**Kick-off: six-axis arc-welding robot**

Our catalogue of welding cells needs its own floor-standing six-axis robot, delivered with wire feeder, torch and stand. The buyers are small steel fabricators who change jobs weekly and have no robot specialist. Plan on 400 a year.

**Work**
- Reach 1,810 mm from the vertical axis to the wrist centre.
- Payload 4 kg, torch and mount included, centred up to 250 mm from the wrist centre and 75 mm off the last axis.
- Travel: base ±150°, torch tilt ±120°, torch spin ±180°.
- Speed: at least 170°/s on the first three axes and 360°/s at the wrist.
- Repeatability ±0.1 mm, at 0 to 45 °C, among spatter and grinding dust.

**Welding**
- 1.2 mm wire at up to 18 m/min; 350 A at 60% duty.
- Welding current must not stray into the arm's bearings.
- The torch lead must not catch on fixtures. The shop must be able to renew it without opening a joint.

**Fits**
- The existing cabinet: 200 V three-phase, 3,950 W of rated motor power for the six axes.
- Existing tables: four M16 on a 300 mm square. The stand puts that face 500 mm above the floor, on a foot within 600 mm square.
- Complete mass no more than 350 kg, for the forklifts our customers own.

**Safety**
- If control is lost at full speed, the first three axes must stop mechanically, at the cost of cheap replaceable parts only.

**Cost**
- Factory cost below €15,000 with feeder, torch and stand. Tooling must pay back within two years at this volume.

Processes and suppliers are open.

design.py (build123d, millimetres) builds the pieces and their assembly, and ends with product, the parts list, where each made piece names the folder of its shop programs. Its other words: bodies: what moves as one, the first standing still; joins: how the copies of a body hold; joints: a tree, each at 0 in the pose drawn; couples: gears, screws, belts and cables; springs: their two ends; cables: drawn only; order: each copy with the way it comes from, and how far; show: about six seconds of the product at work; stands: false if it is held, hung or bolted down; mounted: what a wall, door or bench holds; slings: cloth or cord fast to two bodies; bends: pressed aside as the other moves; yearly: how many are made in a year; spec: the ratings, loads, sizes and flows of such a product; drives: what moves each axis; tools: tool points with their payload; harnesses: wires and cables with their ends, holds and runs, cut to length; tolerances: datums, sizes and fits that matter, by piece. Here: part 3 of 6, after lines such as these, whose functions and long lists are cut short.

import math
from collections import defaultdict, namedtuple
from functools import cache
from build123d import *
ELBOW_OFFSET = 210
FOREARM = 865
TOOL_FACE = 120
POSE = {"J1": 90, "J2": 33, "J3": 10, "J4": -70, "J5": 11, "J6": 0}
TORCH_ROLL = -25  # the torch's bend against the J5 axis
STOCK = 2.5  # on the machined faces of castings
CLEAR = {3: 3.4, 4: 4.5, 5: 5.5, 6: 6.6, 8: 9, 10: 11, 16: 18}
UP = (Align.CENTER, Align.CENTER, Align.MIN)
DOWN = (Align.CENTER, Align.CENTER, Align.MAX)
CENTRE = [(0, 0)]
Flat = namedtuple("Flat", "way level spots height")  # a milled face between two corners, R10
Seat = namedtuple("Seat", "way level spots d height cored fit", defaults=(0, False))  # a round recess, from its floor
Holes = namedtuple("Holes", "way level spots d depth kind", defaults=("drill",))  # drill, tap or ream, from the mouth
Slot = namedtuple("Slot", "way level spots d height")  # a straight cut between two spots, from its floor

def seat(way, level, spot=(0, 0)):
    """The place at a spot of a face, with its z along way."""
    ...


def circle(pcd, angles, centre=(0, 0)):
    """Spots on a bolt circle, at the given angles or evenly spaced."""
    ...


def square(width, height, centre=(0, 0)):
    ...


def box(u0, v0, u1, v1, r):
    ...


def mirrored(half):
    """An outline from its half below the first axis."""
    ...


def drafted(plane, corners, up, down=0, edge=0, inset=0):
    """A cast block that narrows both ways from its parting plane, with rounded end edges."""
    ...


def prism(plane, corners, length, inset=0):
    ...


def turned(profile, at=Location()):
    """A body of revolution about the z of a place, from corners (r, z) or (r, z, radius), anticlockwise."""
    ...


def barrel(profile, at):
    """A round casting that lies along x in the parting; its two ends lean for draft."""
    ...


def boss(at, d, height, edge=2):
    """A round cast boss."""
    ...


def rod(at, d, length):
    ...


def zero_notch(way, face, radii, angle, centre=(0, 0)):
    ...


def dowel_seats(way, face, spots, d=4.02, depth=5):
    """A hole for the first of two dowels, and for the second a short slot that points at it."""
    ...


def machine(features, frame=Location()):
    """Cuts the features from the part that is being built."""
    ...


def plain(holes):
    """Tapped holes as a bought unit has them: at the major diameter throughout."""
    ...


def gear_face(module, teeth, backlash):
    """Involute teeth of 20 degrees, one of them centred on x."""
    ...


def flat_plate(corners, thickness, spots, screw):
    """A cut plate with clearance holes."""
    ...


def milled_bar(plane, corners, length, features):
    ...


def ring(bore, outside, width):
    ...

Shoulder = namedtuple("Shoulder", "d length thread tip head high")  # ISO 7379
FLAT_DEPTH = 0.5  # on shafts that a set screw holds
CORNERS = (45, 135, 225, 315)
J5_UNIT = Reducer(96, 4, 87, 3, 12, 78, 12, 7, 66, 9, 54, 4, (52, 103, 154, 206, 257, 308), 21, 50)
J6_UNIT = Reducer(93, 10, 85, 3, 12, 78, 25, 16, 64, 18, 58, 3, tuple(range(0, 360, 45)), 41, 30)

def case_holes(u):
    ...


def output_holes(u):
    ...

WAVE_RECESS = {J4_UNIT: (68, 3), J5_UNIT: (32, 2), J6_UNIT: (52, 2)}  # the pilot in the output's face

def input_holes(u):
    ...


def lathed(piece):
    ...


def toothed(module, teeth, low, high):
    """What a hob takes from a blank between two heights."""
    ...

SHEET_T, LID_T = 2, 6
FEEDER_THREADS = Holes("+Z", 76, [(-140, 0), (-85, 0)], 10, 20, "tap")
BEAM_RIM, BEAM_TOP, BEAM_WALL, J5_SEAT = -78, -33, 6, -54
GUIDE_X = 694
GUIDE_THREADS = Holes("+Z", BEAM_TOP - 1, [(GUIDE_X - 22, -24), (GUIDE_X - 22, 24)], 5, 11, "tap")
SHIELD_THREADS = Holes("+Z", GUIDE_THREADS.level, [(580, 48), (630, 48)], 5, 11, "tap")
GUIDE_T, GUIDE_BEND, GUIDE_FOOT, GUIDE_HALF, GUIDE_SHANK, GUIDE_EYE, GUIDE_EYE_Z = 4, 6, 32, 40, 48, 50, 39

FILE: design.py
def make_cable_guide():
    """The foot lies on z = 0 and points to -x; the eye stands on x = 0."""
    with BuildPart() as guide:
        section = [(-GUIDE_FOOT, 0, 0), (GUIDE_T, 0, GUIDE_BEND + GUIDE_T), (GUIDE_T, 100, 0), (0, 100, 0), (0, GUIDE_T, GUIDE_BEND), (-GUIDE_FOOT, GUIDE_T, 0)]
        add(prism(Plane.XZ.offset(-GUIDE_HALF), section, 2 * GUIDE_HALF))
        with BuildSketch(Plane.YZ):
            Rectangle(2 * GUIDE_HALF, GUIDE_SHANK, align=(Align.CENTER, Align.MIN))
            with Locations((0, GUIDE_SHANK)):
                Circle(GUIDE_HALF)
            with Locations((0, GUIDE_EYE_Z)):
                Circle(GUIDE_EYE / 2, mode=Mode.SUBTRACT)
        extrude(amount=GUIDE_FOOT + 1, both=True, mode=Mode.INTERSECT)
        with Locations([(x - GUIDE_X, y) for x, y in GUIDE_THREADS.spots]):
            Hole(CLEAR[5] / 2)
    return guide.part


SHIELD_T, SHIELD_Y, SHIELD_FOOT = 3, 19, (560, 642, 58)  # foot: from, to, outer edge
SHIELD = [(560, 2 * SHIELD_T, 0), (642, 2 * SHIELD_T, 0), (642, 12, 2), (686, 12, 2), (686, 21, 2), (540, 75, 30), (460, 75, 4), (460, 45, 3), (560, 45, 6)]


def make_spatter_shield():
    """It stands beside the torch cable, and reaches over the J6 motor's box."""
    (start, end, edge), t, y = SHIELD_FOOT, SHIELD_T, SHIELD_Y
    with BuildPart() as shield:
        add(prism(Plane.YZ.offset(start), [(y, 0, 2 * t), (edge, 0, 0), (edge, t, 0), (y + t, t, t), (y + t, 2 * t, 0), (y, 2 * t, 0)], end - start))
        add(prism(Plane.XZ.offset(-y - t), SHIELD, t))
        with Locations(SHIELD_THREADS.spots):
            Hole(CLEAR[5] / 2)
    return shield.part


# ---------------------------------------------------------------- Wrist
J5_FACE = J5_SEAT + J5_UNIT.face
WRIST_R, WRIST_DISC, WRIST_REAR, GEAR_FLOOR, WRIST_FRONT, NOSE_FRONT = 52, 11, 42, 50, 80, 114
# J6: belt, mitre gears and a spur pair turn the generator of a hollow strain wave unit, which divides their play by its ratio.
# The gears run in grease, between the seal plate and the unit; plate, nose and spindle are laid in flange sealant.
J6_MODULE, J6_GEAR_TEETH, J6_PINION_TEETH = 1, 44, 18
OFFSET_Z = -J6_MODULE * (J6_GEAR_TEETH + J6_PINION_TEETH) / 2
J6_SEAT = 92
J6_FACE, J6_TAIL = J6_SEAT + J6_UNIT.face, J6_SEAT + input_holes(J6_UNIT).level
GEAR_ROOM, SHAFT_D, CABLE_BORE = 84, 6, 32
CARTRIDGE_D, CARTRIDGE_FLANGE = 19, (21.5, 2)
CARTRIDGE_SEAT = GEAR_FLOOR - CARTRIDGE_FLANGE[1]
WRIST_HOLES = Holes("-Z", J5_FACE, circle(J5_UNIT.out_pcd, J5_UNIT.out_angles), CLEAR[4], 10)
NOSE_THREADS = Holes("+X", WRIST_FRONT, circle(94, (-60, -30, 30, 60, 120, 150, 210, 240)), 3, 10, "tap")
SEAL_PLATE_THREADS = Holes("+X", GEAR_FLOOR, circle(68, CORNERS), 3, 9, "tap")
WRIST_PLUG = Holes("+Z", 56, [(66, 0)], 6, 15, "tap")  # for grease
WRIST_VENT, WRIST_VENT_TURN = Holes("+Z", 55, [(64, 0)], 6, 14, "tap"), Rot(45, 0, 0)
WRIST_VENT_FEATURES = [Seat(*WRIST_VENT[:3], 22, 2), WRIST_VENT]
WRIST_LEVEL = Holes("-Y", -WRIST_R, [(72, 0)], 5, 10.5, "tap")  # it shows when the room is half full
# The mitre gears have a grease room of their own, shut by the sealed bearings and the quill's lip seal; the housing is laid on J5 in flange sealant.
# It is filled by a nipple in the disc's rim while the outlet's screw is out.
MITRE_PORT_R, MITRE_PORT_Z = WRIST_R - 3, J5_FACE + 5.5
MITRE_GREASE = Holes("+Y", MITRE_PORT_R, [(5.5, MITRE_PORT_Z)], 6, 11, "tap")
MITRE_VENT = MITRE_GREASE._replace(way="-X", level=-MITRE_PORT_R, spots=[(0, MITRE_PORT_Z)])
MITRE_PORTS = [hole for port in (MITRE_GREASE, MITRE_VENT) for hole in (port, Holes(*port[:3], 4, MITRE_PORT_R - 5))]
WRIST_FACES = [Flat("-Z", J5_FACE, [(-62, -62), (92, 62)], 6), Seat("+X", WRIST_FRONT, CENTRE, 2 * WRIST_R + 14, STOCK + 2, 70)]
WRIST_FEATURES = [
    *WRIST_FACES,
    Seat("-Z", J5_FACE + 3, CENTRE, WAVE_RECESS[J5_UNIT][0], 3, 0, True), Seat("-Z", OFFSET_Z + 10, CENTRE, 20, 21), WRIST_HOLES,
    zero_notch("-Z", J5_FACE, (WRIST_R + 1, WRIST_R - 8), 180),
    Flat("-Z", J5_FACE + WRIST_DISC + 2, [(-26, MITRE_PORT_R), (26, 72)], WRIST_DISC + 2), Flat("-Z", J5_FACE + WRIST_DISC + 2, [(-72, -26), (-MITRE_PORT_R, 26)], WRIST_DISC + 2),
    *MITRE_PORTS,
    Seat("+X", GEAR_FLOOR, CENTRE, GEAR_ROOM, WRIST_FRONT - GEAR_FLOOR, 26, True),
    Seat("+X", CARTRIDGE_SEAT, [(0, OFFSET_Z)], *CARTRIDGE_FLANGE), Holes("+X", CARTRIDGE_SEAT, [(0, OFFSET_Z)], CARTRIDGE_D, CARTRIDGE_SEAT - 2, "ream"),
    SEAL_PLATE_THREADS, NOSE_THREADS,
    Seat("+Z", J5_FACE + 8, WRIST_HOLES.spots, 9, 5), Seat("+Z", WRIST_PLUG.level, WRIST_PLUG.spots, 14, 2), WRIST_PLUG, WRIST_LEVEL,
]


@cache
def wrist_body():
    low = J5_FACE - STOCK - 1.2
    with BuildPart() as body:
        add(drafted(Plane.XZ, box(-60, low - 5, 60, J5_FACE + WRIST_DISC + 1, 0), 60, 60))
        Cylinder(WRIST_R - 1, 200, mode=Mode.INTERSECT)
        add(barrel([(0, WRIST_REAR - 1), (WRIST_R, WRIST_REAR - 1, 5), (WRIST_R, WRIST_FRONT + STOCK + 1.2), (0, WRIST_FRONT + STOCK + 1.2)], seat("+X", 0)))
        add(drafted(Plane.XZ, box(-60, low, 90, 60, 0), 60, 60), mode=Mode.INTERSECT)
        add(drafted(Plane.XZ, box(-16, J5_FACE, 56, OFFSET_Z + 15.5, 11), 15.5, 15.5, edge=10))  # mitre gear case
        add(drafted(Plane.XZ, box(54, 40, 78, WRIST_PLUG.level + 1, 4), 12, 12, edge=2))  # pad for the plug
        add(turned([(0, -7), (17, -7), (5.5, 2, 1), (0, 2)], WRIST_VENT_TURN * seat(*WRIST_VENT[:2], WRIST_VENT.spots[0])))
    return body.part


@cache
def wrist_core():
    r = GEAR_ROOM / 2 - STOCK
    with BuildPart() as core:
        add(turned([(0, 30), (14, 30), (14, GEAR_FLOOR + STOCK), (r, GEAR_FLOOR + STOCK), (r, 110), (0, 110)], seat("+X", 0)))
        add(prism(Plane.YZ.offset(30), box(-28, -14.2, 28, 18, 14), 26))  # the torch cable sweeps through here
    return core.part


def make_wrist_housing():
    with BuildPart() as wrist:
        add(wrist_body())
        add(wrist_core(), mode=Mode.SUBTRACT)
        machine(WRIST_FEATURES)
        machine(WRIST_VENT_FEATURES, WRIST_VENT_TURN)
    return wrist.part


J6_SEAL, SEAL_PLATE_T = (35, 42, 4), 5  # bore, outside, width
SEAL_PLATE = ([(41.5, 0), (41.98, 0.5), (41.98, SEAL_PLATE_T)],
              [(18.5, 0), (18.5, SEAL_PLATE_T - J6_SEAL[2]), (J6_SEAL[1] / 2, SEAL_PLATE_T - J6_SEAL[2]), (J6_SEAL[1] / 2, 4.6), (21.3, SEAL_PLATE_T)])
SEAL_PLATE_FEATURES = [Holes("+Z", SEAL_PLATE_T, SEAL_PLATE_THREADS.spots, CLEAR[3], SEAL_PLATE_T), Holes("+Z", SEAL_PLATE_T, [(0, OFFSET_Z)], 9, SEAL_PLATE_T)]
NOSE_BORE, NOSE_RECESS = J6_UNIT.spigot / 2, J6_UNIT.flange / 2 + 0.5
NOSE = ([(41.5, 76), (41.99, 76.5), (41.99, WRIST_FRONT), (WRIST_R, WRIST_FRONT), (WRIST_R, 108), (49, NOSE_FRONT)],
        [(NOSE_BORE + 0.5, 76), (NOSE_BORE, 76.5), (NOSE_BORE, 91.5), (NOSE_BORE + 0.5, J6_SEAT), (NOSE_RECESS, J6_SEAT), (NOSE_RECESS, 113.5), (NOSE_RECESS + 0.5, NOSE_FRONT)])
NOSE_GRIP = 8.5  # its screws lie under the unit's flange
J6_CASE_THREADS = Holes("+Z", J6_SEAT, case_holes(J6_UNIT).spots, 3, 7, "tap")
NOSE_FEATURES = [Seat("+Z", WRIST_FRONT + NOSE_GRIP, NOSE_THREADS.spots, 6, NOSE_FRONT - WRIST_FRONT - NOSE_GRIP),
                 Holes("+Z", WRIST_FRONT + NOSE_GRIP, NOSE_THREADS.spots, CLEAR[3], NOSE_GRIP), J6_CASE_THREADS, zero_notch("+Z", NOSE_FRONT, (52, 45), 90),
                 Flat("+Z", J6_SEAT + 0.5, [(-22, -64), (22, -30)], 22), Flat("-Y", J5_FACE, [(-38, 70), (38, 124)], 8)]  # passes over the beam
SPINDLE_FLANGE, SPINDLE_GRIP, SEAL_TRACK = 68, 6, (50.2, 60)

SPINDLE = ([(17, SEAL_TRACK[0]), (J6_SEAL[0] / 2, 51.2), (J6_SEAL[0] / 2, 108.2), (25.7, 108.2), (25.99, 108.5), (25.99, J6_FACE), (33.99, J6_FACE), (33.99, 119.6), (33.6, TOOL_FACE)],
           [(16.5, SEAL_TRACK[0]), (CABLE_BORE / 2, 52), (CABLE_BORE / 2, 119), (17, TOOL_FACE)])
# Hollow wrists have a flange of their own: six M4 and a dowel round the cable's bore, with the rim as the pilot.
TOOL_THREADS = Holes("+Z", TOOL_FACE, circle(44, 6), 4, 6.5, "tap")
TOOL_DOWEL = Holes("+Z", TOOL_FACE, circle(44, [30]), 3.93, 6, "ream")  # the plastic dowel goes in 0.04 to 0.07 tight
SPINDLE_FEATURES = [Seat("+Z", J6_FACE + SPINDLE_GRIP, output_holes(J6_UNIT).spots, 6, TOOL_FACE - J6_FACE - SPINDLE_GRIP),
                    Holes("+Z", J6_FACE + SPINDLE_GRIP, output_holes(J6_UNIT).spots, CLEAR[3], SPINDLE_GRIP),
                    TOOL_THREADS, TOOL_DOWEL, zero_notch("+Z", TOOL_FACE, (36, 28), 90 - TORCH_ROLL)]
MITRE_MODULE, MITRE_TEETH, MITRE_BACK = 0.8, 20, 16
MITRE_THREAD = Holes("+X", 6, [(0, -13)], 3, 3.5, "tap")
SMALL_BEARING, QUILL_SPACER, QUILL_SEAL = (6, 13, 5), (6.1, 8, 22), (8, 12, 3)
BEARING_PAIR = 2 * SMALL_BEARING[2] + QUILL_SPACER[2]
QUILL_END = OFFSET_Z - MITRE_BACK - BEARING_PAIR


def bearing_seats(start, *between):
    """The bore for two small bearings with their spacer."""
    r, width, end = (SMALL_BEARING[1] - 0.01) / 2, SMALL_BEARING[2], start + BEARING_PAIR
    waist = [(5.6, start + width), *between]
    return [(6.8, start), (r, start + 0.3), (r, start + width), *waist, (waist[-1][0], end - width), (r, end - width), (r, end), (7.5, end + 1)]


QUILL_SEAL_Z = QUILL_END + BEARING_PAIR - SMALL_BEARING[2] - QUILL_SEAL[2] - 1
QUILL = ([(9, QUILL_END), (9.5, QUILL_END + 0.5), (9.5, -47), (15.99, -47), (15.99, -42.5), (15.5, -42)],
         [*bearing_seats(QUILL_END, (5.6, QUILL_SEAL_Z), (QUILL_SEAL[1] / 2, QUILL_SEAL_Z)), (7.5, -42)])
CARTRIDGE = ([(9, MITRE_BACK), (9.49, MITRE_BACK + 0.5), (9.49, CARTRIDGE_SEAT), (10.6, CARTRIDGE_SEAT), (10.6, GEAR_FLOOR)],
             [*bearing_seats(MITRE_BACK), (7.5, GEAR_FLOOR)])
SHAFT_FIT = "h5"  # both shafts are ground to the bore of the 686 bearings, so that their turning rings don't creep
PIVOT_SHAFT = [(2.6, -90), (SHAFT_D / 2, -89.6), (SHAFT_D / 2, -37.4), (2.6, -37)], [(0, -90), (0, -37)]
PIVOT_FLATS = [(-90, -80), (-46.5, -37)]
J6_PINION_FACE, J6_PINION_FLAT, J6_GEAR_FACE = (57, 64), (6, 15.5), (56, J6_TAIL)
J6_PINION_R, J6_GEAR_R = J6_MODULE * (J6_PINION_TEETH + 2) / 2, J6_MODULE * (J6_GEAR_TEETH + 2) / 2
J6_PINION = ([(2.6, 6), (SHAFT_D / 2, 6.4), (SHAFT_D / 2, CARTRIDGE_SEAT), (4, CARTRIDGE_SEAT), (4, J6_PINION_FACE[0]), *((J6_PINION_R, x) for x in J6_PINION_FACE)],
             [(0, 6), (0, J6_PINION_FACE[1])])
J6_GEAR_HUB = J6_UNIT.bore + 0.03  # pressed into the generator
J6_GEAR = [*((J6_GEAR_R, x) for x in J6_GEAR_FACE), (J6_GEAR_HUB / 2, J6_TAIL), (J6_GEAR_HUB / 2, 80), (20.1, 81)], [(18, J6_GEAR_FACE[0]), (18, 81)]


def make_wrist_nose():
    with BuildPart() as nose:
        add(lathed(NOSE))
        machine(NOSE_FEATURES)
    return nose.part


def make_tool_spindle():
    """The tool flange, with a tube that lines the unit's bore and runs in the rear seal."""
    with BuildPart() as spindle:
        add(lathed(SPINDLE))
        machine(SPINDLE_FEATURES)
    return spindle.part


def make_j6_gear():
    with BuildPart() as gear:
        add(lathed(J6_GEAR))
        add(toothed(J6_MODULE, J6_GEAR_TEETH, *J6_GEAR_FACE), mode=Mode.SUBTRACT)
    return gear.part


def make_pinion_cartridge():
    with BuildPart() as cartridge:
        add(lathed(CARTRIDGE))
    return cartridge.part


@cache
def make_bearing_ring(size, outer):
    bore, outside, width = size
    race = bore + 0.32 * (outside - bore)
    return ring(race + 0.06, outside, width) if outer else ring(bore, race, width)


def make_quill():
    with BuildPart() as quill:
        add(lathed(QUILL))
    return quill.part


def shaft_flat(low, high):
    return prism(Plane.XY.offset(low), box(SHAFT_D / 2 - FLAT_DEPTH, -SHAFT_D, SHAFT_D, SHAFT_D, 0), high - low)


def make_pivot_shaft():
    with BuildPart() as shaft:
        add(lathed(PIVOT_SHAFT))
        add([shaft_flat(*ends) for ends in PIVOT_FLATS], mode=Mode.SUBTRACT)
    return shaft.part


def make_j6_pinion():
    """Its teeth are cut on its shaft."""
    with BuildPart() as pinion:
        add(lathed(J6_PINION))
        add([toothed(J6_MODULE, J6_PINION_TEETH, *J6_PINION_FACE), shaft_flat(*J6_PINION_FLAT)], mode=Mode.SUBTRACT)
    return pinion.part


@cache
def make_mitre_gear():
    """The cone's apex is the origin, and the hub lies toward -z."""
    r, m, lean = MITRE_MODULE * MITRE_TEETH / 2, MITRE_MODULE, math.sqrt(0.5)
    flank = [(-1.4 * m, 0.9 * m), (0, 0.7 * m), (m, 0.28 * m)]  # height over the pitch cone, half thickness
    heel = [Vector(r + h * lean, w, h * lean - r) for h, w in [*((h, -w) for h, w in flank), *reversed(flank)]]
    root, toe = (r - 1.25 * m * lean, -r - 1.25 * m * lean), 0.7
    tooth = Solid.make_loft([Wire.make_polygon(heel), Wire.make_polygon([p * toe for p in heel])], ruled=True)
    with BuildPart() as gear:
        add(turned([(3.005, -MITRE_BACK), (4, -MITRE_BACK), (4, 0.5 - MITRE_BACK), (6, 0.5 - MITRE_BACK), (6, -10.4), (root[0] * 1.02, root[1] * 1.02),
                    (root[0] * 0.68, root[1] * 0.68), (3.005, root[1] * 0.68)]))
        with PolarLocations(0, MITRE_TEETH):
            add(tooth)
        machine([plain(MITRE_THREAD)])
    return gear.part


def make_seal_plate():
    """It shuts the gear room toward the torch cable, and keeps the pinion's cartridge in."""
    with BuildPart() as plate:
        add(lathed(SEAL_PLATE))
        machine(SEAL_PLATE_FEATURES)
    return plate.part


# The leather hangs loosely on the torch cable. Each row is the middle of a section, and its diameter.
WRAP_T, WRAP_EYE_Z, WRAP_CUFF = 1.5, GUIDE_THREADS.level + GUIDE_EYE_Z, (8, 46)  # cuff: height, diameter
WRAP_ROWS = [(558, -2, -11, 40), (590, -3, -11, 42), (640, -6, -8, 44), *((GUIDE_X + x, 0, WRAP_EYE_Z, GUIDE_EYE - 6) for x in (-4, 8)),
             (730, -16, -1, 44), (775, -24, -2, 54), (815, -24, 0, 54), (FOREARM - 16, -20, 9, 48)]


def make_cable_wrap():
    """From the motor boxes through the guide's eye to the back of the wrist."""
    cuff = Plane(Pos(FOREARM, 0, WRAP_CUFF[0]) * Rot(0, 0, POSE["J5"]) * seat("+X", WRIST_REAR - 0.9, (-4, 0)))
    rows = [*((Plane(seat("+X", x, spot)), d) for x, *spot, d in WRAP_ROWS), (cuff, WRAP_CUFF[1])]
    with BuildPart() as wrap:
        for wall, mode in ((0, Mode.ADD), (WRAP_T, Mode.SUBTRACT)):
            loft([Face(Wire.make_circle(d / 2 - wall, plane)) for plane, d in rows], ruled=True, mode=mode)
    return wrap.part


# ---------------------------------------------------------------- Torch
INSULATOR_D, INSULATOR_T, INSULATOR_PILOT = 76, 6, 2  # it caps the flange's rim, and lies as deep in the disc
DISC_T, DISC_GRIP, SCREW_BUSH_T, SCREW_CUP = 12, 8.5, 1.5, 8
DISC_X = TOOL_FACE + INSULATOR_T - INSULATOR_PILOT
DISC_R, YOKE_X, YOKE_T, YOKE_GRIP = 42, DISC_X + DISC_T, 16, 8
TORCH_ARM_X = YOKE_X + YOKE_T
INSULATOR = ([(37.98, -INSULATOR_PILOT), (37.98, INSULATOR_T - 0.4), (37.6, INSULATOR_T)],
             [(SPINDLE_FLANGE / 2, -INSULATOR_PILOT), (SPINDLE_FLANGE / 2, 0), (CABLE_BORE / 2, 0), (CABLE_BORE / 2, INSULATOR_T)])
INSULATOR_FEATURES = [Holes("+Z", INSULATOR_T, TOOL_THREADS.spots + TOOL_DOWEL.spots, CLEAR[4], INSULATOR_T)]
TORCH_DISC = ([(DISC_R - 1, 0), (DISC_R, 1), (DISC_R, DISC_T - 1), (DISC_R - 1, DISC_T)],
              [(INSULATOR_D / 2, 0), (INSULATOR_D / 2, INSULATOR_PILOT), (CABLE_BORE / 2, INSULATOR_PILOT), (CABLE_BORE / 2, DISC_T)])
RIM_THREADS, RIM_TURN = [Holes(way, int(way[0] + "1") * DISC_R, [(0, 7)], 5, 8, "tap") for way in ("+X", "-X")], Rot(0, 0, 90)  # for a teaching pointer, plugged by screws
TORCH_DOWEL, SADDLE_DOWEL = (4, 10), (4, 24)
DISC_DOWELS, ROOT_DOWELS, SENSOR_DOWELS = [(-31, -17), (31, -17)], [(-9, -48), (9, -48)], [(230, -9), (262, 9)]
YOKE_THREADS = Holes("+Z", DISC_T, [(-20, -30), (20, -30)], 5, DISC_T - INSULATOR_PILOT, "tap")
DISC_FEATURES = [Seat("+Z", DISC_GRIP, TOOL_THREADS.spots, 10, DISC_T - DISC_GRIP), Holes("+Z", DISC_GRIP, TOOL_THREADS.spots, 5.8, DISC_GRIP),
                 *dowel_seats("+Z", DISC_T, DISC_DOWELS), YOKE_THREADS, Holes("-Z", INSULATOR_PILOT, TOOL_DOWEL.spots, 4.02, 5, "ream"),
                 zero_notch("-Z", 0, (DISC_R + 2, DISC_R - 6), 90 - TORCH_ROLL)]
SENSOR_X, SENSOR_D, SENSOR_PAD = (200, 268), 50, -27
TORCH_ARM_W, TORCH_ARM_Z, TORCH_ROOT_Z = 30, (-57, -42), -70
YOKE = [(y, z, r) for z, y, r in reversed(mirrored([(TORCH_ROOT_Z, -15, 2), (-48, -15, 12), (-22, -DISC_R, 10), (1, -DISC_R, 2), (1, -29, 2), (-29, -29, 28.5)]))]
YOKE_BEVEL, YOKE_BEVEL_ANGLE = (TORCH_ARM_X, -22), 120  # its horns thin out from here
TORCH_ARM = [(TORCH_ARM_X, TORCH_ROOT_Z, 0), (170, TORCH_ROOT_Z, 3), (179, TORCH_ARM_Z[0], 11), (270, TORCH_ARM_Z[0], 1), (270, TORCH_ARM_Z[1], 1), (TORCH_ARM_X, TORCH_ARM_Z[1], 0)]
SADDLE, CLAMP_PLATE_T = box(218, -TORCH_ARM_W / 2, 268, TORCH_ARM_W / 2, 3), 8
SENSOR_THREADS = Holes("-Z", SENSOR_PAD, [(236, 0), (254, 0)], 6, 12, "tap")
TORCH_ARM_THREADS = Holes("-X", TORCH_ARM_X, [(-8, -60), (8, -60)], 6, 12, "tap")
TORCH_ARM_DOWELS, YOKE_DOWELS = Holes("-X", TORCH_ARM_X, ROOT_DOWELS, 3.98, 7, "ream"), Holes("-X", YOKE_X, DISC_DOWELS, 3.98, 7, "ream")
YOKE_FEATURES = [YOKE_DOWELS, *dowel_seats("+X", TORCH_ARM_X, ROOT_DOWELS), Holes("+X", TORCH_ARM_X, TORCH_ARM_THREADS.spots, CLEAR[6], YOKE_T),
                 Seat("+X", YOKE_X + YOKE_GRIP, YOKE_THREADS.spots, 9.5, YOKE_T - YOKE_GRIP), Holes("+X", YOKE_X + YOKE_GRIP, YOKE_THREADS.spots, CLEAR[5], YOKE_GRIP),
                 *(Slot(way, int(way[0] + "16"), [tuple(Vector(YOKE_BEVEL) + Vector(u, -10).rotate(Axis.Z, YOKE_BEVEL_ANGLE))[:2] for u in (40, -4)], 20, DISC_R - 16)
                   for way in ("-Y", "+Y"))]
TORCH_ARM_FEATURES = [TORCH_ARM_THREADS, TORCH_ARM_DOWELS, *dowel_seats("+Z", TORCH_ARM_Z[1], SENSOR_DOWELS), Holes("+Z", TORCH_ARM_Z[1], SENSOR_THREADS.spots, CLEAR[6], 15)]
SADDLE_H = SENSOR_PAD - TORCH_ARM_Z[1]
SADDLE_DOWELS = Holes("+Z", SENSOR_PAD, SENSOR_DOWELS, 3.98, SADDLE_H, "ream")
SADDLE_FEATURES = [SADDLE_DOWELS, Holes("+Z", SENSOR_PAD, SENSOR_THREADS.spots, CLEAR[6], SADDLE_H)]
# Each end of the torch cable is a stepped pin. A slit socket is pinched on its root, which carries the current, and the pinch screw lies in a notch,
# so that the pin can neither turn nor leave. Its nose seals the gas with two O-rings, in the whole bore beyond the slit
PIN_D, PIN_GRIP, PIN_NOSE, PIN_L, PIN_BORE = 14, 12, 12, 32, 6
PIN_RINGS, PIN_PORT, PIN_NOTCH, PIN_SLIT = (17, 28), 22.5, 1, 1.5
PIN_CRIMP, CRIMP_L, BOOT_L, TORCH_CABLE_D = 16, 16, 32, 19
STUD_BOOT_D, STUD_BOOT_L, STUD_NECK = 25, 24, (18, 9)  # neck: diameter, length
HOLDER_X = (176, 322)
# The neck's cone carries the current, its key sets its bend, and a union nut draws it home
CORE_D, CORE_FRONT, NECK_NUT_X = 24, 335, (323, 345)
NECK_SHANK, NECK_CONE, NECK_RING_X, NECK_KEY = 308, (322, 334), 313, (328, 4)  # key: from, width
NECK_RING = (9.5, 1.5)
NECK_BORE, CONDUCTOR_D, NECK_SLEEVE_D, NECK_D = 6, 12, 14, 16
NECK_START, NECK_RUN, NECK_R, NECK_BEND, NECK_END = 340, 40, 60, 45, 70
NECK_CENTRE = (NECK_START + NECK_RUN, -NECK_R)
NECK_TIP = Pos(NECK_CENTRE[0], 0, -NECK_R) * Rot(0, NECK_BEND, 0) * Pos(NECK_END, 0, NECK_R) * Rot(0, 90, 0)
NECK_THREAD, NOZZLE_THREAD = (10, 1, 12, 1), (22, 1, 14, 4)  # diameter, pitch, from, to
DIFFUSER = [(7, 1), (7, 16), (8, 16), (8, 17.5), (6, 18), (6, 32)], [(5, 1), (5, 12), (2.5, 12), (2.5, 23), (3, 23), (3, 32)]
GAS_HOLES = [Holes(way, int(way[0] + "6"), [(0, 20.5)], 2.5, 4.2) for way in ("+X", "-X", "+Y", "-Y")]
CONTACT_TIP = [(2.4, 24), (3, 24.6), (3, 30), (2.3, 30), (2.3, 32), (4, 32), (4, 54), (2.5, 64)], [(1.5, 24), (1.5, 53), (0.7, 53.5), (0.7, 64)]
NOZZLE_BUSH = [(12, -34), (13, -33), (13, 2), (10.3, 2), (10.3, 4), (11, 4), (11, 13.4), (10.4, 14)], [(NECK_D / 2 - 0.02, -34), (NECK_D / 2 - 0.02, -3), (9, -3), (9, 14)]
SPATTER_GUARD = [(8.9, 0), (8.9, 14), (10.3, 14), (10.3, 16)], [(7.1, 0), (7.1, 16)]
NOZZLE = [(12.5, 2), (12.5, 44), (9.5, 66)], [(11, 2), (11, 15), (10.5, 15), (10.5, 36), (8, 48), (8, 66)]


def make_insulator():
    with BuildPart() as disc:
        add(lathed(INSULATOR))
        machine(INSULATOR_FEATURES)
    return disc.part


def make_screw_bush():
    """With its cap it shuts in a flange screw's head, so that no spatter bridges the insulator"""
    with BuildPart() as bush:
        add(turned([(2.1, -6), (2.75, -6), (2.75, 0), (4.85, 0), (4.85, SCREW_CUP), (3.7, SCREW_CUP), (3.7, SCREW_BUSH_T), (2.1, SCREW_BUSH_T)]))
    return bush.part


def make_screw_cap():
    with BuildPart() as cap:
        add(turned([(0, -2.3), (3.72, -2.3), (3.72, 0), (4.85, 0), (4.85, 1.2, 0.6), (0, 1.2)]))
    return cap.part


def make_torch_disc():
    with BuildPart() as disc:
        add(lathed(TORCH_DISC))
        machine(DISC_FEATURES)
        machine(RIM_THREADS, RIM_TURN)
    return disc.part


def make_torch_yoke():
    return milled_bar(Plane.YZ.offset(YOKE_X), YOKE, YOKE_T, YOKE_FEATURES)


def make_torch_arm():
    return milled_bar(Plane.XZ.offset(-TORCH_ARM_W / 2), TORCH_ARM, TORCH_ARM_W, TORCH_ARM_FEATURES)


def make_torch_saddle():
    return milled_bar(Plane.XY.offset(TORCH_ARM_Z[1]), SADDLE, SADDLE_H, SADDLE_FEATURES)


def make_clamp_plate():
    return flat_plate(SADDLE, CLAMP_PLATE_T, SENSOR_THREADS.spots, 6)


def pinch_spot(screw):
    """Where a pinch screw crosses a pin: below its axis, and behind its shoulder."""
    return PIN_NOTCH - (PIN_D + screw) / 2, -PIN_GRIP / 2


def pin_socket(at):
    """The stepped bore, its slit, and the cut that frees the two jaws from the sealed part."""
    r, nose = PIN_D / 2, PIN_NOSE / 2
    bore = turned([(0, -PIN_L - 1), (nose, -PIN_L - 1), (nose, -PIN_GRIP - 3), (r, -PIN_GRIP - 0.5), (r, 0), (0, 0)])
    slit = prism(Plane.XY.offset(-PIN_GRIP), box(-PIN_SLIT / 2, -25, PIN_SLIT / 2, 0, 0), PIN_GRIP)
    relief = prism(Plane.XY.offset(-PIN_GRIP), box(-25, -25, 25, 3, 0), -1)
    return [at * cut for cut in (bore, slit, relief)]


HOLDER_SOCKET = seat("-X", HOLDER_X[0]) * Rot(0, 0, 180)
HOLDER_CLAMP = Holes("+Y", -PIN_SLIT / 2, [(HOLDER_X[0] + PIN_GRIP / 2, pinch_spot(5)[0])], 5, 12, "tap")
HOLDER_CLAMP_SEAT, HOLDER_CAP_Y, HOLDER_CAP_D = 6, 19, 9
SENSOR_FRONT, SENSOR_SOCKET, SENSOR_TIE = 319, seat("+Z", 27, (311, 0)), (188, 0, 30)


def make_shock_sensor():
    """Its switch and socket are in the block at the front."""
    (rear, front), r = SENSOR_X, SENSOR_D / 2
    with BuildPart() as sensor:
        add(turned([(15, rear), (r, rear, 4), (r, front - 14), (r + 2, front - 13), (r + 2, front, 4), (19, front), (19, 304), (18, 306), (18, SENSOR_FRONT), (15, SENSOR_FRONT)],
                   seat("+X", 0)))
        add(prism(Plane.XY.offset(SENSOR_PAD), box(226, -14, 266, 14, 3), 10))
        add(prism(Plane.XY.offset(15.5), box(303, -8, SENSOR_FRONT, 8, 3), SENSOR_SOCKET.position.Z - 15.5))
        add(boss(seat("-Y", -16, (313, 0)), 9, 5))
        machine([plain(SENSOR_THREADS), *dowel_seats("-Z", SENSOR_PAD, SENSOR_DOWELS)])
    return sensor.part


def holder_jaws():
    return prism(Plane.YZ.offset(HOLDER_X[0]), box(-11.5, -14, HOLDER_CLAMP_SEAT, 0, 2), PIN_GRIP)


def make_torch_holder():
    """The insulating body round the live core, with a hood over the pinch screw and a bridge for the sensor lead's tie."""
    rear, front = HOLDER_X
    neck, (x, _, z) = STUD_NECK[0] / 2 + 0.2, SENSOR_TIE
    with BuildPart() as holder:
        add(turned([(0, rear - 3), (18, rear - 3, 1), (18, SENSOR_X[0]), (15, SENSOR_X[0]), (15, SENSOR_FRONT), (18, SENSOR_FRONT), (18, front), (0, front)], seat("+X", 0)))
        add(prism(Plane.YZ.offset(rear - 2), box(-15, -18.5, HOLDER_CAP_Y, 1, 3), PIN_GRIP + 5))
        add(prism(Plane.XY.offset(14), box(x - 8, -6, x + 8, 6, 2), z - 16))
        add(prism(Plane.XZ.offset(-7), box(x - 3, z - 8, x + 3, z - 5, 0), 14), mode=Mode.SUBTRACT)
        add([turned([(0, rear - 3), (neck, rear - 3), (neck, rear), (CORE_D / 2, rear), (CORE_D / 2, front), (0, front)], seat("+X", 0)), holder_jaws()], mode=Mode.SUBTRACT)
        machine([Seat("+Y", HOLDER_CLAMP_SEAT, HOLDER_CLAMP.spots, HOLDER_CAP_D, 15)])
    return holder.part


def make_holder_cap():
    r = HOLDER_CAP_D / 2
    with BuildPart() as cap:
        add(turned([(0, -5), (r - 0.5, -5), (r + 0.04, -4), (r + 0.04, 0), (r + 1.5, 0), (r + 1.5, 1.2, 0.6), (0, 1.2)]))
    return cap.part


def make_holder_core():
    rear, r = HOLDER_X[0], CONDUCTOR_D / 2
    with BuildPart() as core:
        add(turned([(4, rear), (CORE_D / 2, rear), (CORE_D / 2, CORE_FRONT), (8.5, CORE_FRONT), (8, NECK_CONE[1]), (r, NECK_CONE[0]), (r, NECK_SHANK - 1), (4, NECK_SHANK - 1)],
                   seat("+X", 0)))
        add(holder_jaws())
        add(pin_socket(HOLDER_SOCKET), mode=Mode.SUBTRACT)
        add(prism(Plane.XY, box(NECK_KEY[0] - 1, -NECK_KEY[1] / 2, CORE_FRONT, NECK_KEY[1] / 2, 0), CORE_D), mode=Mode.SUBTRACT)
        machine([plain(HOLDER_CLAMP), Holes("+Y", HOLDER_CLAMP_SEAT, HOLDER_CLAMP.spots, CLEAR[5], HOLDER_CLAMP_SEAT),
                 Seat("+Y", HOLDER_CLAMP_SEAT, HOLDER_CLAMP.spots, HOLDER_CAP_D, 8)])
    return core.part


def make_neck_nut():
    rear, front = NECK_NUT_X
    with BuildPart() as nut:
        add(turned([(CORE_D / 2, rear), (18, rear), (18, front, 3), (8.2, front), (8.2, NECK_START), (CORE_D / 2, NECK_START)], seat("+X", 0)))
        add([rod(seat("+X", rear, spot), 6, front - rear) for spot in circle(40, 8)], mode=Mode.SUBTRACT)
    return nut.part


def neck_tube(bore, outside):
    """One layer of the swan neck."""
    with BuildPart() as tube:
        with BuildLine(Plane.XZ):
            Line((NECK_START, 0), (NECK_CENTRE[0], 0))
            CenterArc(NECK_CENTRE, NECK_R, 90, -NECK_BEND)
            PolarLine(circle(2 * NECK_R, [90 - NECK_BEND], NECK_CENTRE)[0], NECK_END, -NECK_BEND)
        with BuildSketch(Plane.YZ.offset(NECK_START)):
            Circle(outside / 2)
            Circle(bore / 2, mode=Mode.SUBTRACT)
        sweep()
    return tube.part


def make_torch_neck():
    """The dead outer tube, with the collar on its bend."""
    bend = Axis((NECK_CENTRE[0], 0, -NECK_R), (0, 1, 0))
    with BuildPart() as neck:
        with BuildSketch(Plane.YZ.offset(NECK_CENTRE[0])):
            Circle(11)
            with Locations((0, -12)):
                RectangleRounded(10, 10, 2)
            Circle(NECK_D / 2 - 0.5, mode=Mode.SUBTRACT)
        revolve(axis=bend, revolution_arc=26)
        add(neck_tube(NECK_SLEEVE_D, NECK_D))
        add([rod(at, NECK_D + 1, 3) for at in (seat("+X", NECK_START), NECK_TIP * Pos(0, 0, -3))], mode=Mode.SUBTRACT)  # the sleeve stands out at both ends
    return neck.part


def make_neck_conductor():
    r, bore, root = CONDUCTOR_D / 2, NECK_BORE / 2, NECK_RING[0] / 2
    with BuildPart() as conductor:
        add(neck_tube(NECK_BORE, CONDUCTOR_D))
        add(turned([(bore, NECK_SHANK), (r - 0.5, NECK_SHANK), (r - 0.02, NECK_SHANK + 1), (r - 0.02, NECK_RING_X - 1), (root, NECK_RING_X - 1), (root, NECK_RING_X + 1),
                    (r - 0.02, NECK_RING_X + 1), (r - 0.02, NECK_CONE[0]), (8, NECK_CONE[1]), (8, CORE_FRONT + 1), (11, CORE_FRONT + 1), (11, NECK_START), (bore, NECK_START)],
                   seat("+X", 0)))
        add(prism(Plane.XY.offset(5), box(NECK_KEY[0], -NECK_KEY[1] / 2, CORE_FRONT + 2, NECK_KEY[1] / 2, 0), 5.5, 0.01))
        add(NECK_TIP * ring(NECK_BORE, NECK_THREAD[0], NECK_THREAD[2]))
    return conductor.part


def make_neck_o_ring():
    with BuildPart() as seal:
        Torus(sum(NECK_RING) / 2, NECK_RING[1] / 2)
    return seal.part


def spanner_flats(across, low, high):
    return [prism(Plane.XY.offset(low), box(-10, y, 10, y + 5, 0), high - low) for y in (across / 2, -across / 2 - 5)]


def make_gas_diffuser():
    with BuildPart() as diffuser:
        add(lathed(DIFFUSER))
        add(spanner_flats(10, 25, 32), mode=Mode.SUBTRACT)
        machine(GAS_HOLES)
    return diffuser.part


def make_contact_tip():
    with BuildPart() as tip:
        add(lathed(CONTACT_TIP))
        add(spanner_flats(7, 34, 40), mode=Mode.SUBTRACT)
    return tip.part


def make_nozzle_bush():
    with BuildPart() as bush:
        add(lathed(NOZZLE_BUSH))
    return bush.part


def make_spatter_guard():
    with BuildPart() as guard:
        add(lathed(SPATTER_GUARD))
    return guard.part


def make_gas_nozzle():
    with BuildPart() as nozzle:
        add(lathed(NOZZLE))
    return nozzle.part


def boot(outside):
    """It is moulded over the pin's crimp and the end of the cable's jacket; the cable leaves toward +z."""
    with BuildPart() as moulding:
        add(lathed((outside, [(PIN_CRIMP / 2, 0), (PIN_CRIMP / 2, CRIMP_L), (TORCH_CABLE_D / 2, CRIMP_L), (TORCH_CABLE_D / 2, outside[-1][1])])))
    return moulding.part


def make_cable_boot():
    return boot([(17, 0), (17, 16, 1), (14, 18), (12.5, BOOT_L)])


def make_stud_boot():
    """It goes through the torch tube, with the sensor's lead laid along its neck"""
    neck, length = STUD_NECK
    return boot([(neck / 2, 0), (neck / 2, length), (STUD_BOOT_D / 2, length + 4), (STUD_BOOT_D / 2, STUD_BOOT_L, 1)])


def make_power_pin(screw, side_fed):
    """Gas and the wire's liner go through it."""
    r, nose, bore = PIN_D / 2, PIN_NOSE / 2 - 0.02, PIN_BORE / 2
    inside = [(0.8, -PIN_L), (0.8, -PIN_PORT - 3), (bore, -PIN_PORT - 3)] if side_fed else [(bore, -PIN_L)]
    with BuildPart() as pin:
        add(lathed(([(nose - 0.5, -PIN_L), (nose, 1 - PIN_L), (nose, -PIN_GRIP - 1), (r, -PIN_GRIP), (r, 0), (PIN_CRIMP / 2, 0), (PIN_CRIMP / 2, CRIMP_L)], [*inside, (bore, CRIMP_L)])))
        add([Pos(0, 0, -depth - 1) * ring(NECK_RING[0], PIN_D, 2) for depth in PIN_RINGS], mode=Mode.SUBTRACT)
        machine([Holes("+X", r, [pinch_spot(screw)], screw + 0.1, PIN_D)])
        if side_fed:
            add(Pos(0, 0, -PIN_PORT - 2.5) * ring(8, PIN_D, 5), mode=Mode.SUBTRACT)
            machine([Holes("+X", r, [(0, -PIN_PORT)], 3, PIN_D)])
    return pin.part


# ---------------------------------------------------------------- Wire feeder, about the J4 axis
TRAY_X, TRAY_HALF, TRAY_T, TRAY_BEND, TRAY_H = (-230, -34), 56, 3, 4, 24
TRAY_Z = FEEDER_THREADS.level - ELBOW_OFFSET
SOLE_Z, SOLE_T, SOLE_GRIP, SOLE = TRAY_Z + TRAY_T, 20, 7, box(-204, -46, -24, 46, 6)
FEEDER_FEET = Holes("-Z", SOLE_Z, square(100, 68, (-120, 0)), 6, 10, "tap")
# The wire runs along x between two pairs of geared rolls. A pinion drives the lower two, and sprung arms press the upper two onto the wire.
WIRE_D, FEED_X, FEED_MODULE, ROLL_TEETH, FEED_TEETH, FEED_BACKLASH = 1.2, -111, 1, 30, 40, 0.12
ROLL_R, ROLL_U, ROLL_Y, ROLL_GAP = FEED_MODULE * ROLL_TEETH / 2, 30, 4, 0.2  # u is counted both ways from FEED_X
FEED_SPOT = (FEED_X, -ROLL_R - math.sqrt((FEED_MODULE * (ROLL_TEETH + FEED_TEETH) / 2) ** 2 - ROLL_U ** 2))
PIVOT_U, PIVOT_Z, KNOB_U, END_PLAY = 8, 34, 72, 0.2
ROLL_SCREW, PIVOT_SCREW, ROLL_AXLE = Shoulder(8, 20, 6, 11, 13, 5.5), Shoulder(6, 30, 5, 9.5, 10, 4.5), (8, 28)
FEEDER_X, FEEDER_LOW, FEEDER_FACE, FEEDER_BACK, FEEDER_NEAR, GUARD_Y = (-200, -26), SOLE_Z + SOLE_T, ROLL_Y + PIVOT_SCREW.length / 2, 32, -14, -40
BLOCK_SCREWS, FEED_MOTOR_GRIP, FEED_PILOT, FEED_SHAFT = [(-6, -13), (6, -13)], 9, 16, 10
SOLE_THREADS = Holes("-Z", FEEDER_LOW, [(-192, 2), (-192, 22), (-34, -30), (-34, 22)], 6, 15, "tap")
ROLL_THREADS = Holes("-Y", ROLL_Y + ROLL_SCREW.length / 2, [(FEED_X + side * ROLL_U, -ROLL_R) for side in (-1, 1)], ROLL_SCREW.thread, 21, "tap")
PIVOT_THREADS = Holes("-Y", FEEDER_FACE, [(FEED_X + side * PIVOT_U, PIVOT_Z) for side in (-1, 1)], PIVOT_SCREW.thread, 16, "tap")
GUIDE_BLOCK_THREADS = PIVOT_THREADS._replace(spots=[(FEED_X + side * KNOB_U + u, z) for side in (-1, 1) for u, z in BLOCK_SCREWS])
FEED_MOTOR_THREADS = Holes("-Y", FEEDER_BACK, circle(56, (210, 270, 330), FEED_SPOT), 5, 10, "tap")
GUARD, GUARD_THREADS = box(-182, -76, FEEDER_X[1], -7, 3), Holes("-Y", GUARD_Y, [(-173, -52), (-34, -52)], 4, 9, "tap")
VALVE_THREADS, VALVE_T = Holes("-Y", FEEDER_NEAR, [(-192, -100), (-192, -84)], 4, 9, "tap"), 22
STRAIGHTENER_THREADS = Holes("-X", FEEDER_X[0], [(-5, -53), (12, -53)], 5, 11, "tap")
SOCKET_THREADS, SOCKET_FLANGE = Holes("+X", FEEDER_X[1], [(25.5, 12), (25.5, -2)], 5, 13, "tap"), 8
FEEDER_CLIP = Holes("+X", FEEDER_X[1], [(-32, -62)], 5, 11, "tap")  # it takes the pull of the welding cable's loop off the terminal
FEEDER_FACES = [Flat("-Z", FEEDER_LOW, [(-214, -54), (-12, 46)], STOCK + 2),
                *(Flat(way, x, [(-54, -126), (46, 34)], STOCK + 2) for way, x in zip(("-X", "+X"), FEEDER_X))]
FEEDER_FEATURES = [
    *FEEDER_FACES, *(Flat("-Y", FEEDER_FACE, [(x - 26, z), (x + 26, z + 56)], STOCK + 1) for x, z in ((FEED_X - KNOB_U - 3, -24), (FEED_X, 16), (FEED_X + KNOB_U, -24))),
    Flat("-Y", FEEDER_NEAR, [(-216, -124), (-182, -62)], STOCK + 1), Seat("-Y", GUARD_Y, GUARD_THREADS.spots[:1], 18, STOCK + 1), Flat("-Y", GUARD_Y, [(-54, -124), (-14, -34)], STOCK + 1),
    Seat("-Y", ROLL_THREADS.level, ROLL_THREADS.spots, 20, STOCK + 1), Seat("-Y", FEEDER_FACE, [(FEED_X, 0)], 20, STOCK + 1),
    Seat("-Y", FEEDER_BACK - FEED_MOTOR_GRIP, FEED_MOTOR_THREADS.spots, 11, 3),
    ROLL_THREADS, PIVOT_THREADS, GUIDE_BLOCK_THREADS, GUARD_THREADS, VALVE_THREADS, SOLE_THREADS, STRAIGHTENER_THREADS, SOCKET_THREADS, FEEDER_CLIP,
    Seat("+Y", FEEDER_BACK, [FEED_SPOT], 80, STOCK + 1), Holes("+Y", FEEDER_BACK, [(FEED_X, 0)], 8, 17, "ream"),
    Holes("+Y", FEEDER_BACK, [FEED_SPOT], FEED_PILOT, 12, "ream"), Holes("+Y", FEEDER_BACK, FEED_MOTOR_THREADS.spots, CLEAR[5], 12),
]
SOLE_FEATURES = [FEEDER_FEET, Seat("-Z", SOLE_Z + 11, FEEDER_THREADS.spots, 18, 11),
                 Seat("-Z", FEEDER_LOW - SOLE_GRIP, SOLE_THREADS.spots, 13, SOLE_T - SOLE_GRIP), Holes("-Z", FEEDER_LOW - SOLE_GRIP, SOLE_THREADS.spots, CLEAR[6], SOLE_GRIP)]
PRESSURE_ARM_W, PRESSURE_TAIL, PRESSURE_LIFT = PIVOT_SCREW.length - 2 * END_PLAY, (27, 34), (0, 1.5)  # from the wire to the knob's skirt
PRESSURE_RAMP = (41, 50)  # it ends short of the circle that the knob's corners sweep
PRESSURE_ARM = [(1, PRESSURE_TAIL[0], 3), (12, PRESSURE_TAIL[0], 10.5), (22, 2, 9), (38, 2, 9), (50, PRESSURE_TAIL[0], 10.5), *((KNOB_U + 10, z, 2) for z in PRESSURE_TAIL),
                (PRESSURE_RAMP[1], PRESSURE_TAIL[1], 10.5), (PRESSURE_RAMP[0], 41, 6), (1, 41, 6)]
PRESSURE_ARM_FEATURES = [Holes("-Y", -PRESSURE_ARM_W / 2, [(PIVOT_U, PIVOT_Z)], 6.03, PRESSURE_ARM_W + 1, "ream"),
                         Holes("-Y", -PRESSURE_ARM_W / 2, [(ROLL_U, ROLL_R)], 7.98, PRESSURE_ARM_W + 1, "ream"),
                         *(Flat("-Z", z, [(ROLL_U - half, -10.1), (ROLL_U + half, 10.1)], height) for z, half, height in ((PRESSURE_TAIL[0] - 0.2, 36, 25), (32.5, 17, 6))),
                         Holes("-Z", PRESSURE_TAIL[0], [(KNOB_U, 0)], 8, 7)]
GUIDE_BLOCK, STUD_L = box(-12, -22, 12, 20, 2), 80
STUD_SEAT, GUIDE_CLAMP = Holes("+Z", 20, [(0, ROLL_Y)], 6, 10, "tap"), Holes("-Y", FEEDER_NEAR, CENTRE, 4, 11, "tap")
GUIDE_BLOCK_FEATURES = [Holes("+X", 12, CENTRE, 8, 25, "ream"), STUD_SEAT, GUIDE_CLAMP, Holes("-Y", FEEDER_NEAR, BLOCK_SCREWS, CLEAR[5], FEEDER_FACE - FEEDER_NEAR)]
WIRE_GUIDE = [(3.5, -10), (3.98, -9.5), (3.98, 25), (2, 33)], [(2, -10), (2, 16), (1, 16.6), (1, 33)]
CENTRE_GUIDE = [(3.5, -11), (4.015, -10.5), (4.015, 0), (5, 0), (5, 44), (4, 45)], [(0, -11), (0, 45)]
CENTRE_GUIDE_HOLE = Holes("+X", 5, [(0, FEEDER_FACE)], 2.5, 10)
KNOB, KNOB_Z, KNOB_H, KNOB_WELL = box(-16, -16, 16, 16, 3), 36, 54, 38
KNOB_FEATURES = [Seat("-Z", KNOB_WELL, CENTRE, 16, KNOB_WELL), Holes("+Z", KNOB_H, CENTRE, 6, KNOB_H - KNOB_WELL, "tap"),
                 *(Slot(way, int(way[0] + "13"), [(x, KNOB_H + 3), (x, 16)], 4, 3) for way in ("-Y", "+Y") for x in (-4, 4))]
PRESSURE_SPRING = {"wire": 1.8, "outer": 14, "active_coils": 8, "free_length": 50, "fitted_length": KNOB_Z + KNOB_WELL - PRESSURE_TAIL[1]}
FEED_PINION_R, FEED_PINION_Y, FEED_FACE = FEED_MODULE * (FEED_TEETH + 2) / 2, 13, 7
FEED_PINION = [(FEED_PINION_R, 0), (FEED_PINION_R, FEED_FACE), (11, FEED_FACE), (11, 16.5), (10.5, 17)], [(FEED_SHAFT / 2, 0), (FEED_SHAFT / 2, 17)]
FEED_PINION_THREAD = Holes("+X", 11, [(0, 12)], 4, 6.5, "tap")
STRAIGHTENER_X, STRAIGHTENER_BACK, STRAIGHTENER_FLANGE = -284, 20, 12
STRAIGHTENER = [(STRAIGHTENER_X, -32, 4), (FEEDER_X[0] - STRAIGHTENER_FLANGE, -32, 10.5), (FEEDER_X[0] - STRAIGHTENER_FLANGE, -60, 2), (FEEDER_X[0], -60, 1),
                (FEEDER_X[0], 16, 1), (STRAIGHTENER_X, 16, 4)]

IDLER, IDLER_SPACER = (5, 16, 5), (5.2, 8, 2)
IDLER_Z, IDLER_FLOOR = (IDLER[1] + WIRE_D) / 2, IDLER[2] / 2 + IDLER_SPACER[2]
IDLER_THREADS = Holes("-Y", IDLER_FLOOR, [(-259, IDLER_Z), (-223, IDLER_Z)], 5, 10, "tap")
SET_IDLER = IDLER_THREADS._replace(spots=[(-241, -IDLER_Z)])  # a screw from below sets it in its slot, and a nut locks it
JACK_THREAD, INLET_THREAD = Holes("-Z", -32, [(SET_IDLER.spots[0][0], 12)], 5, 20, "tap"), Holes("-X", STRAIGHTENER_X, CENTRE, 10, 10, "tap")
STRAIGHTENER_FEATURES = [Flat("-Y", IDLER_FLOOR, [(STRAIGHTENER_X + 10, -24), (FEEDER_X[0] - 10, 28)], IDLER_FLOOR - FEEDER_NEAR), IDLER_THREADS,
                         Slot("+Y", IDLER_FLOOR - 0.5, [(SET_IDLER.spots[0][0], z - IDLER_Z) for z in (-1, 2)], 6, 16), JACK_THREAD, INLET_THREAD, Holes("+X", FEEDER_X[0], CENTRE, 4, 10),
                         Holes("+X", FEEDER_X[0], STRAIGHTENER_THREADS.spots, CLEAR[5], STRAIGHTENER_FLANGE)]
INLET_DROOP = seat("-X", STRAIGHTENER_X - 6) * Rot(-8, 0, 0)  # the conduit's weight bends the rubber boot
FEEDER_OUTLET, INLET_L = 14, 82
FEEDER_PLUG, FEEDER_SENSOR, VALVE_PLUG = (seat("-X", -176, (54, z)) for z in (-34, -56, -74))
STUD_THREAD = Holes("+X", -11, [(26, -48)], 8, 15, "tap")
FEEDER_SOCKET_AT = seat("+X", FEEDER_OUTLET)
PIN_CLAMP = Holes("+Y", -PIN_SLIT / 2, [(FEEDER_OUTLET - PIN_GRIP / 2, pinch_spot(6)[0])], 6, 14, "tap")
FEEDER_GAS, VALVE_OUTLET, GAS_PORT = seat("+Y", -2, (-208, -94)), seat("-X", -226, (-25, -94)), seat("+Z", 24, (FEEDER_OUTLET - PIN_PORT, 0))  # push-in fittings
VALVE_LEAD = seat("+Y", FEEDER_NEAR, (-209, -72))


def make_feeder_tray():
    w, t, r = TRAY_HALF, TRAY_T, TRAY_BEND
    section = [(-w, 0, r + t), (w, 0, r + t), (w, TRAY_H, 0), (w - t, TRAY_H, 0), (w - t, t, r), (t - w, t, r), (t - w, TRAY_H, 0), (-w, TRAY_H, 0)]
    with BuildPart() as tray:
        add(prism(Plane.YZ.offset(TRAY_X[0]), section, TRAY_X[1] - TRAY_X[0]))
        for holes in (FEEDER_THREADS, FEEDER_FEET):
            with Locations(holes.spots):
                Hole(CLEAR[holes.d] / 2)
    return tray.part


def make_feeder_sole():
    """It insulates the live feeder from the tray: the tray's screws end blind in it, and the body's lie deep."""
    return milled_bar(Plane.XY.offset(SOLE_Z), SOLE, SOLE_T, SOLE_FEATURES)


@cache
def feeder_casting():
    back, low, (left, right) = FEEDER_BACK + STOCK, FEEDER_LOW - STOCK - 1, (FEEDER_X[0] - STOCK - 1, FEEDER_X[1] + STOCK + 1)
    parting, pad = Plane.XZ.offset(-back), FEEDER_FACE - STOCK
    plate = [(left + 1, low + 1, 3), (right - 1, low + 1, 3), (right - 1, 20, 3), (FEED_X + 40, 20, 10), (FEED_X + 16, 44, 6), (FEED_X - 16, 44, 6), (FEED_X - 40, 20, 10), (left + 1, 20, 3)]
    with BuildPart() as body:
        add(drafted(parting, plate, back - FEEDER_FACE - 2, edge=1))
        for corners, front in ((box(left, low, -183, -27, 3), FEEDER_NEAR - STOCK), (box(-44, low, right, -43, 3), GUARD_Y - STOCK),  # end walls
                               (box(-188, -58, -173, -46, 0), FEEDER_NEAR + 1),  # web to the guard's post
                               (box(left, -23, -169, 21, 3), pad), (box(-53, -23, right, 21, 3), pad), (box(FEED_X - 16, 26, FEED_X + 16, 42, 5), pad)):
            add(drafted(parting, corners, back - front, edge=1))
        for spots, front in ((ROLL_THREADS.spots, ROLL_THREADS.level), ([(FEED_X, 0)], FEEDER_FACE), (GUARD_THREADS.spots[:1], GUARD_Y)):
            add([boss(seat("-Y", back, s), 15, back - front + STOCK, 1) for s in spots])
    return body.part


def make_feeder_body():
    with BuildPart() as body:
        add(feeder_casting())
        machine(FEEDER_FEATURES)
    return body.part


def make_feeder_guard():
    return flat_plate(GUARD, SHEET_T, GUARD_THREADS.spots, 4)


def make_feed_motor():
    """Worm gear case, motor and terminal box."""
    can = Pos(FEED_X + 16, 66, FEED_SPOT[1] + 14) * Rot(0, -64, 0)
    with BuildPart() as motor:
        add(turned([(0, -6), (FEED_PILOT / 2 - 0.02, -6), (FEED_PILOT / 2 - 0.02, 0), (36, 0), (36, 48, 5), (0, 48)], seat("+Y", FEEDER_BACK, FEED_SPOT)))
        add(turned([(0, -28), (15, -28, 4), (15, 40), (29, 44, 3), (29, 124, 3), (22, 124), (22, 136, 4), (0, 136)], can))
        add(prism(Plane.YZ.offset(FEEDER_PLUG.position.X), box(38, -84, 70, -20, 4), 45))
        machine([plain(FEED_MOTOR_THREADS), Holes("-Y", FEEDER_BACK - 6, [FEED_SPOT], FEED_SHAFT + 0.04, 46), Seat("+Y", FEEDER_BACK + 24, [FEED_SPOT], 31, 12.2)])
    return motor.part


def make_feed_shaft():
    with BuildPart() as shaft:
        add(rod(Pos(0, 0, FEED_PINION_Y - FEEDER_BACK - 39), FEED_SHAFT - 0.02, 75))
        add(rod(Pos(0, 0, FEED_PINION_Y - FEEDER_BACK - 36.1), 30, 12))  # worm wheel
        with Locations((FEED_SHAFT / 2, 0, 0)):
            Box(2 * FLAT_DEPTH, FEED_SHAFT, 20, align=UP, mode=Mode.SUBTRACT)
    return shaft.part


def make_feed_pinion():
    with BuildPart() as pinion:
        add(lathed(FEED_PINION))
        add(toothed(FEED_MODULE, FEED_TEETH, 0, FEED_FACE), mode=Mode.SUBTRACT)
        machine([FEED_PINION_THREAD])
    return pinion.part


@cache
def make_feed_roll():
    """Its groove has flanks at 45 degrees, on which the wire lies."""
    rim, root, bore, half = ROLL_R - ROLL_GAP / 2, ROLL_R - WIRE_D / math.sqrt(2), ROLL_SCREW.d / 2 + 0.02, ROLL_SCREW.length / 2 - END_PLAY
    groove = [(rim, ROLL_Y - rim + root), (root, ROLL_Y), (rim, ROLL_Y + rim - root)]
    with BuildPart() as roll:
        extrude(Pos(0, 0, -8) * gear_face(FEED_MODULE, ROLL_TEETH, FEED_BACKLASH), 6.2, dir=(0, 0, 1))
        add(turned([(0, -half), (6.5, -half), (6.5, -2), (12, -2), (12, -1), (rim, -1), *groove, (rim, 9, 0.5), (6.5, 9), (6.5, half), (0, half)]))
        Hole(bore)
    return roll.part


@cache
def make_pressure_arm():
    return milled_bar(Plane.XZ.offset(-PRESSURE_ARM_W / 2), PRESSURE_ARM, PRESSURE_ARM_W, PRESSURE_ARM_FEATURES)


@cache
def make_pressure_knob():
    return milled_bar(Plane.XY, KNOB, KNOB_H, KNOB_FEATURES)


def make_pressure_spring():
    return ring(PRESSURE_SPRING["outer"] - 2 * PRESSURE_SPRING["wire"], PRESSURE_SPRING["outer"], PRESSURE_SPRING["fitted_length"])


def make_pressure_stud():
    with BuildPart() as stud:
        Cylinder(STUD_SEAT.d / 2, STUD_L, align=DOWN)
    return stud.part


@cache
def make_guide_block():
    return milled_bar(Plane.XZ.offset(-FEEDER_FACE), GUIDE_BLOCK, FEEDER_FACE - FEEDER_NEAR, GUIDE_BLOCK_FEATURES)


def make_wire_guide():
    with BuildPart() as guide:
        add(lathed(WIRE_GUIDE))
    return guide.part


def make_centre_guide():
    """It is pressed in with its cross hole lined up on a gauge wire."""
    with BuildPart() as guide:
        add(lathed(CENTRE_GUIDE))
        machine([CENTRE_GUIDE_HOLE])
    return guide.part


def make_straightener():
    return milled_bar(Plane.XZ.offset(-STRAIGHTENER_BACK), STRAIGHTENER, STRAIGHTENER_BACK - FEEDER_NEAR, STRAIGHTENER_FEATURES)


def make_feeder_inlet():
    """The coupling of the wire's conduit, in its boot."""
    with BuildPart() as boot:
        add(turned([(0, 0), (21, 0, 2), (21, INLET_L - 14, 20), (15, INLET_L, 5), (0, INLET_L)], INLET_DROOP))
        add(turned([(0, -9), (INLET_THREAD.d / 2, -9), (INLET_THREAD.d / 2, 0), (13, 0), (13, 10), (0, 10)], seat("-X", STRAIGHTENER_X)))
        add([rod(INLET_DROOP * Pos(0, 0, -1), 4, INLET_L + 1), rod(seat("-X", STRAIGHTENER_X + 9), 3, 16)], mode=Mode.SUBTRACT)
    return boot.part


def make_gas_valve():
    with BuildPart() as valve:
        add(prism(Plane.XZ.offset(-FEEDER_NEAR), [(-216, -106, 2), (-185, -106, 2), (-185, -78, 2), (-194, -78, 0), (-194, -63, 3), (-216, -63, 3)], VALVE_T))
        for port in (FEEDER_GAS, VALVE_OUTLET):
            add(port * Pos(0, 0, -13) * ring(4, 11, 13))
        machine([Holes("-Y", FEEDER_NEAR - VALVE_T, VALVE_THREADS.spots, CLEAR[4], VALVE_T)])
    return valve.part


def make_torch_socket():
    """Wire, gas and current meet here and enter the torch cable's pin."""
    rear = Plane.YZ.offset(FEEDER_X[1])
    with BuildPart() as socket:
        add(prism(rear, box(-20, -22, 12, 14, 3), FEEDER_OUTLET - FEEDER_X[1]))
        add(prism(rear, box(4, -28, 33, 19, 3), SOCKET_FLANGE))
        add(prism(rear, box(8, -60, 38, -14, 3), STUD_THREAD.depth))  # welding terminal
        add(rod(GAS_PORT * Pos(0, 0, -12), 11, 12))
        gallery = [(0, -4.2), (PIN_NOSE / 2, -4.2), (PIN_NOSE / 2 + 0.7, -2.2), (PIN_NOSE / 2 + 0.7, 2.2), (PIN_NOSE / 2, 4.2), (0, 4.2)]  # it keeps the O-ring off the port's edge
        add([*pin_socket(FEEDER_SOCKET_AT), turned(gallery, FEEDER_SOCKET_AT * Pos(0, 0, -PIN_PORT)), rod(GAS_PORT * Pos(0, 0, -22), 4, 22),
             turned([(0, 0), (3, 0), (0.8, 5), (0.8, 8), (0, 8)], rear.location)], mode=Mode.SUBTRACT)
        machine([plain(STUD_THREAD), plain(PIN_CLAMP), Holes("+Y", 12, PIN_CLAMP.spots, CLEAR[6], 12), Holes("+X", FEEDER_X[1] + SOCKET_FLANGE, SOCKET_THREADS.spots, CLEAR[5], SOCKET_FLANGE)])
    return socket.part


# ---------------------------------------------------------------- Parts list
IVORY, CHARCOAL, GREEN = "#e2dccb paint", "#39404c paint", "#69a24e paint"
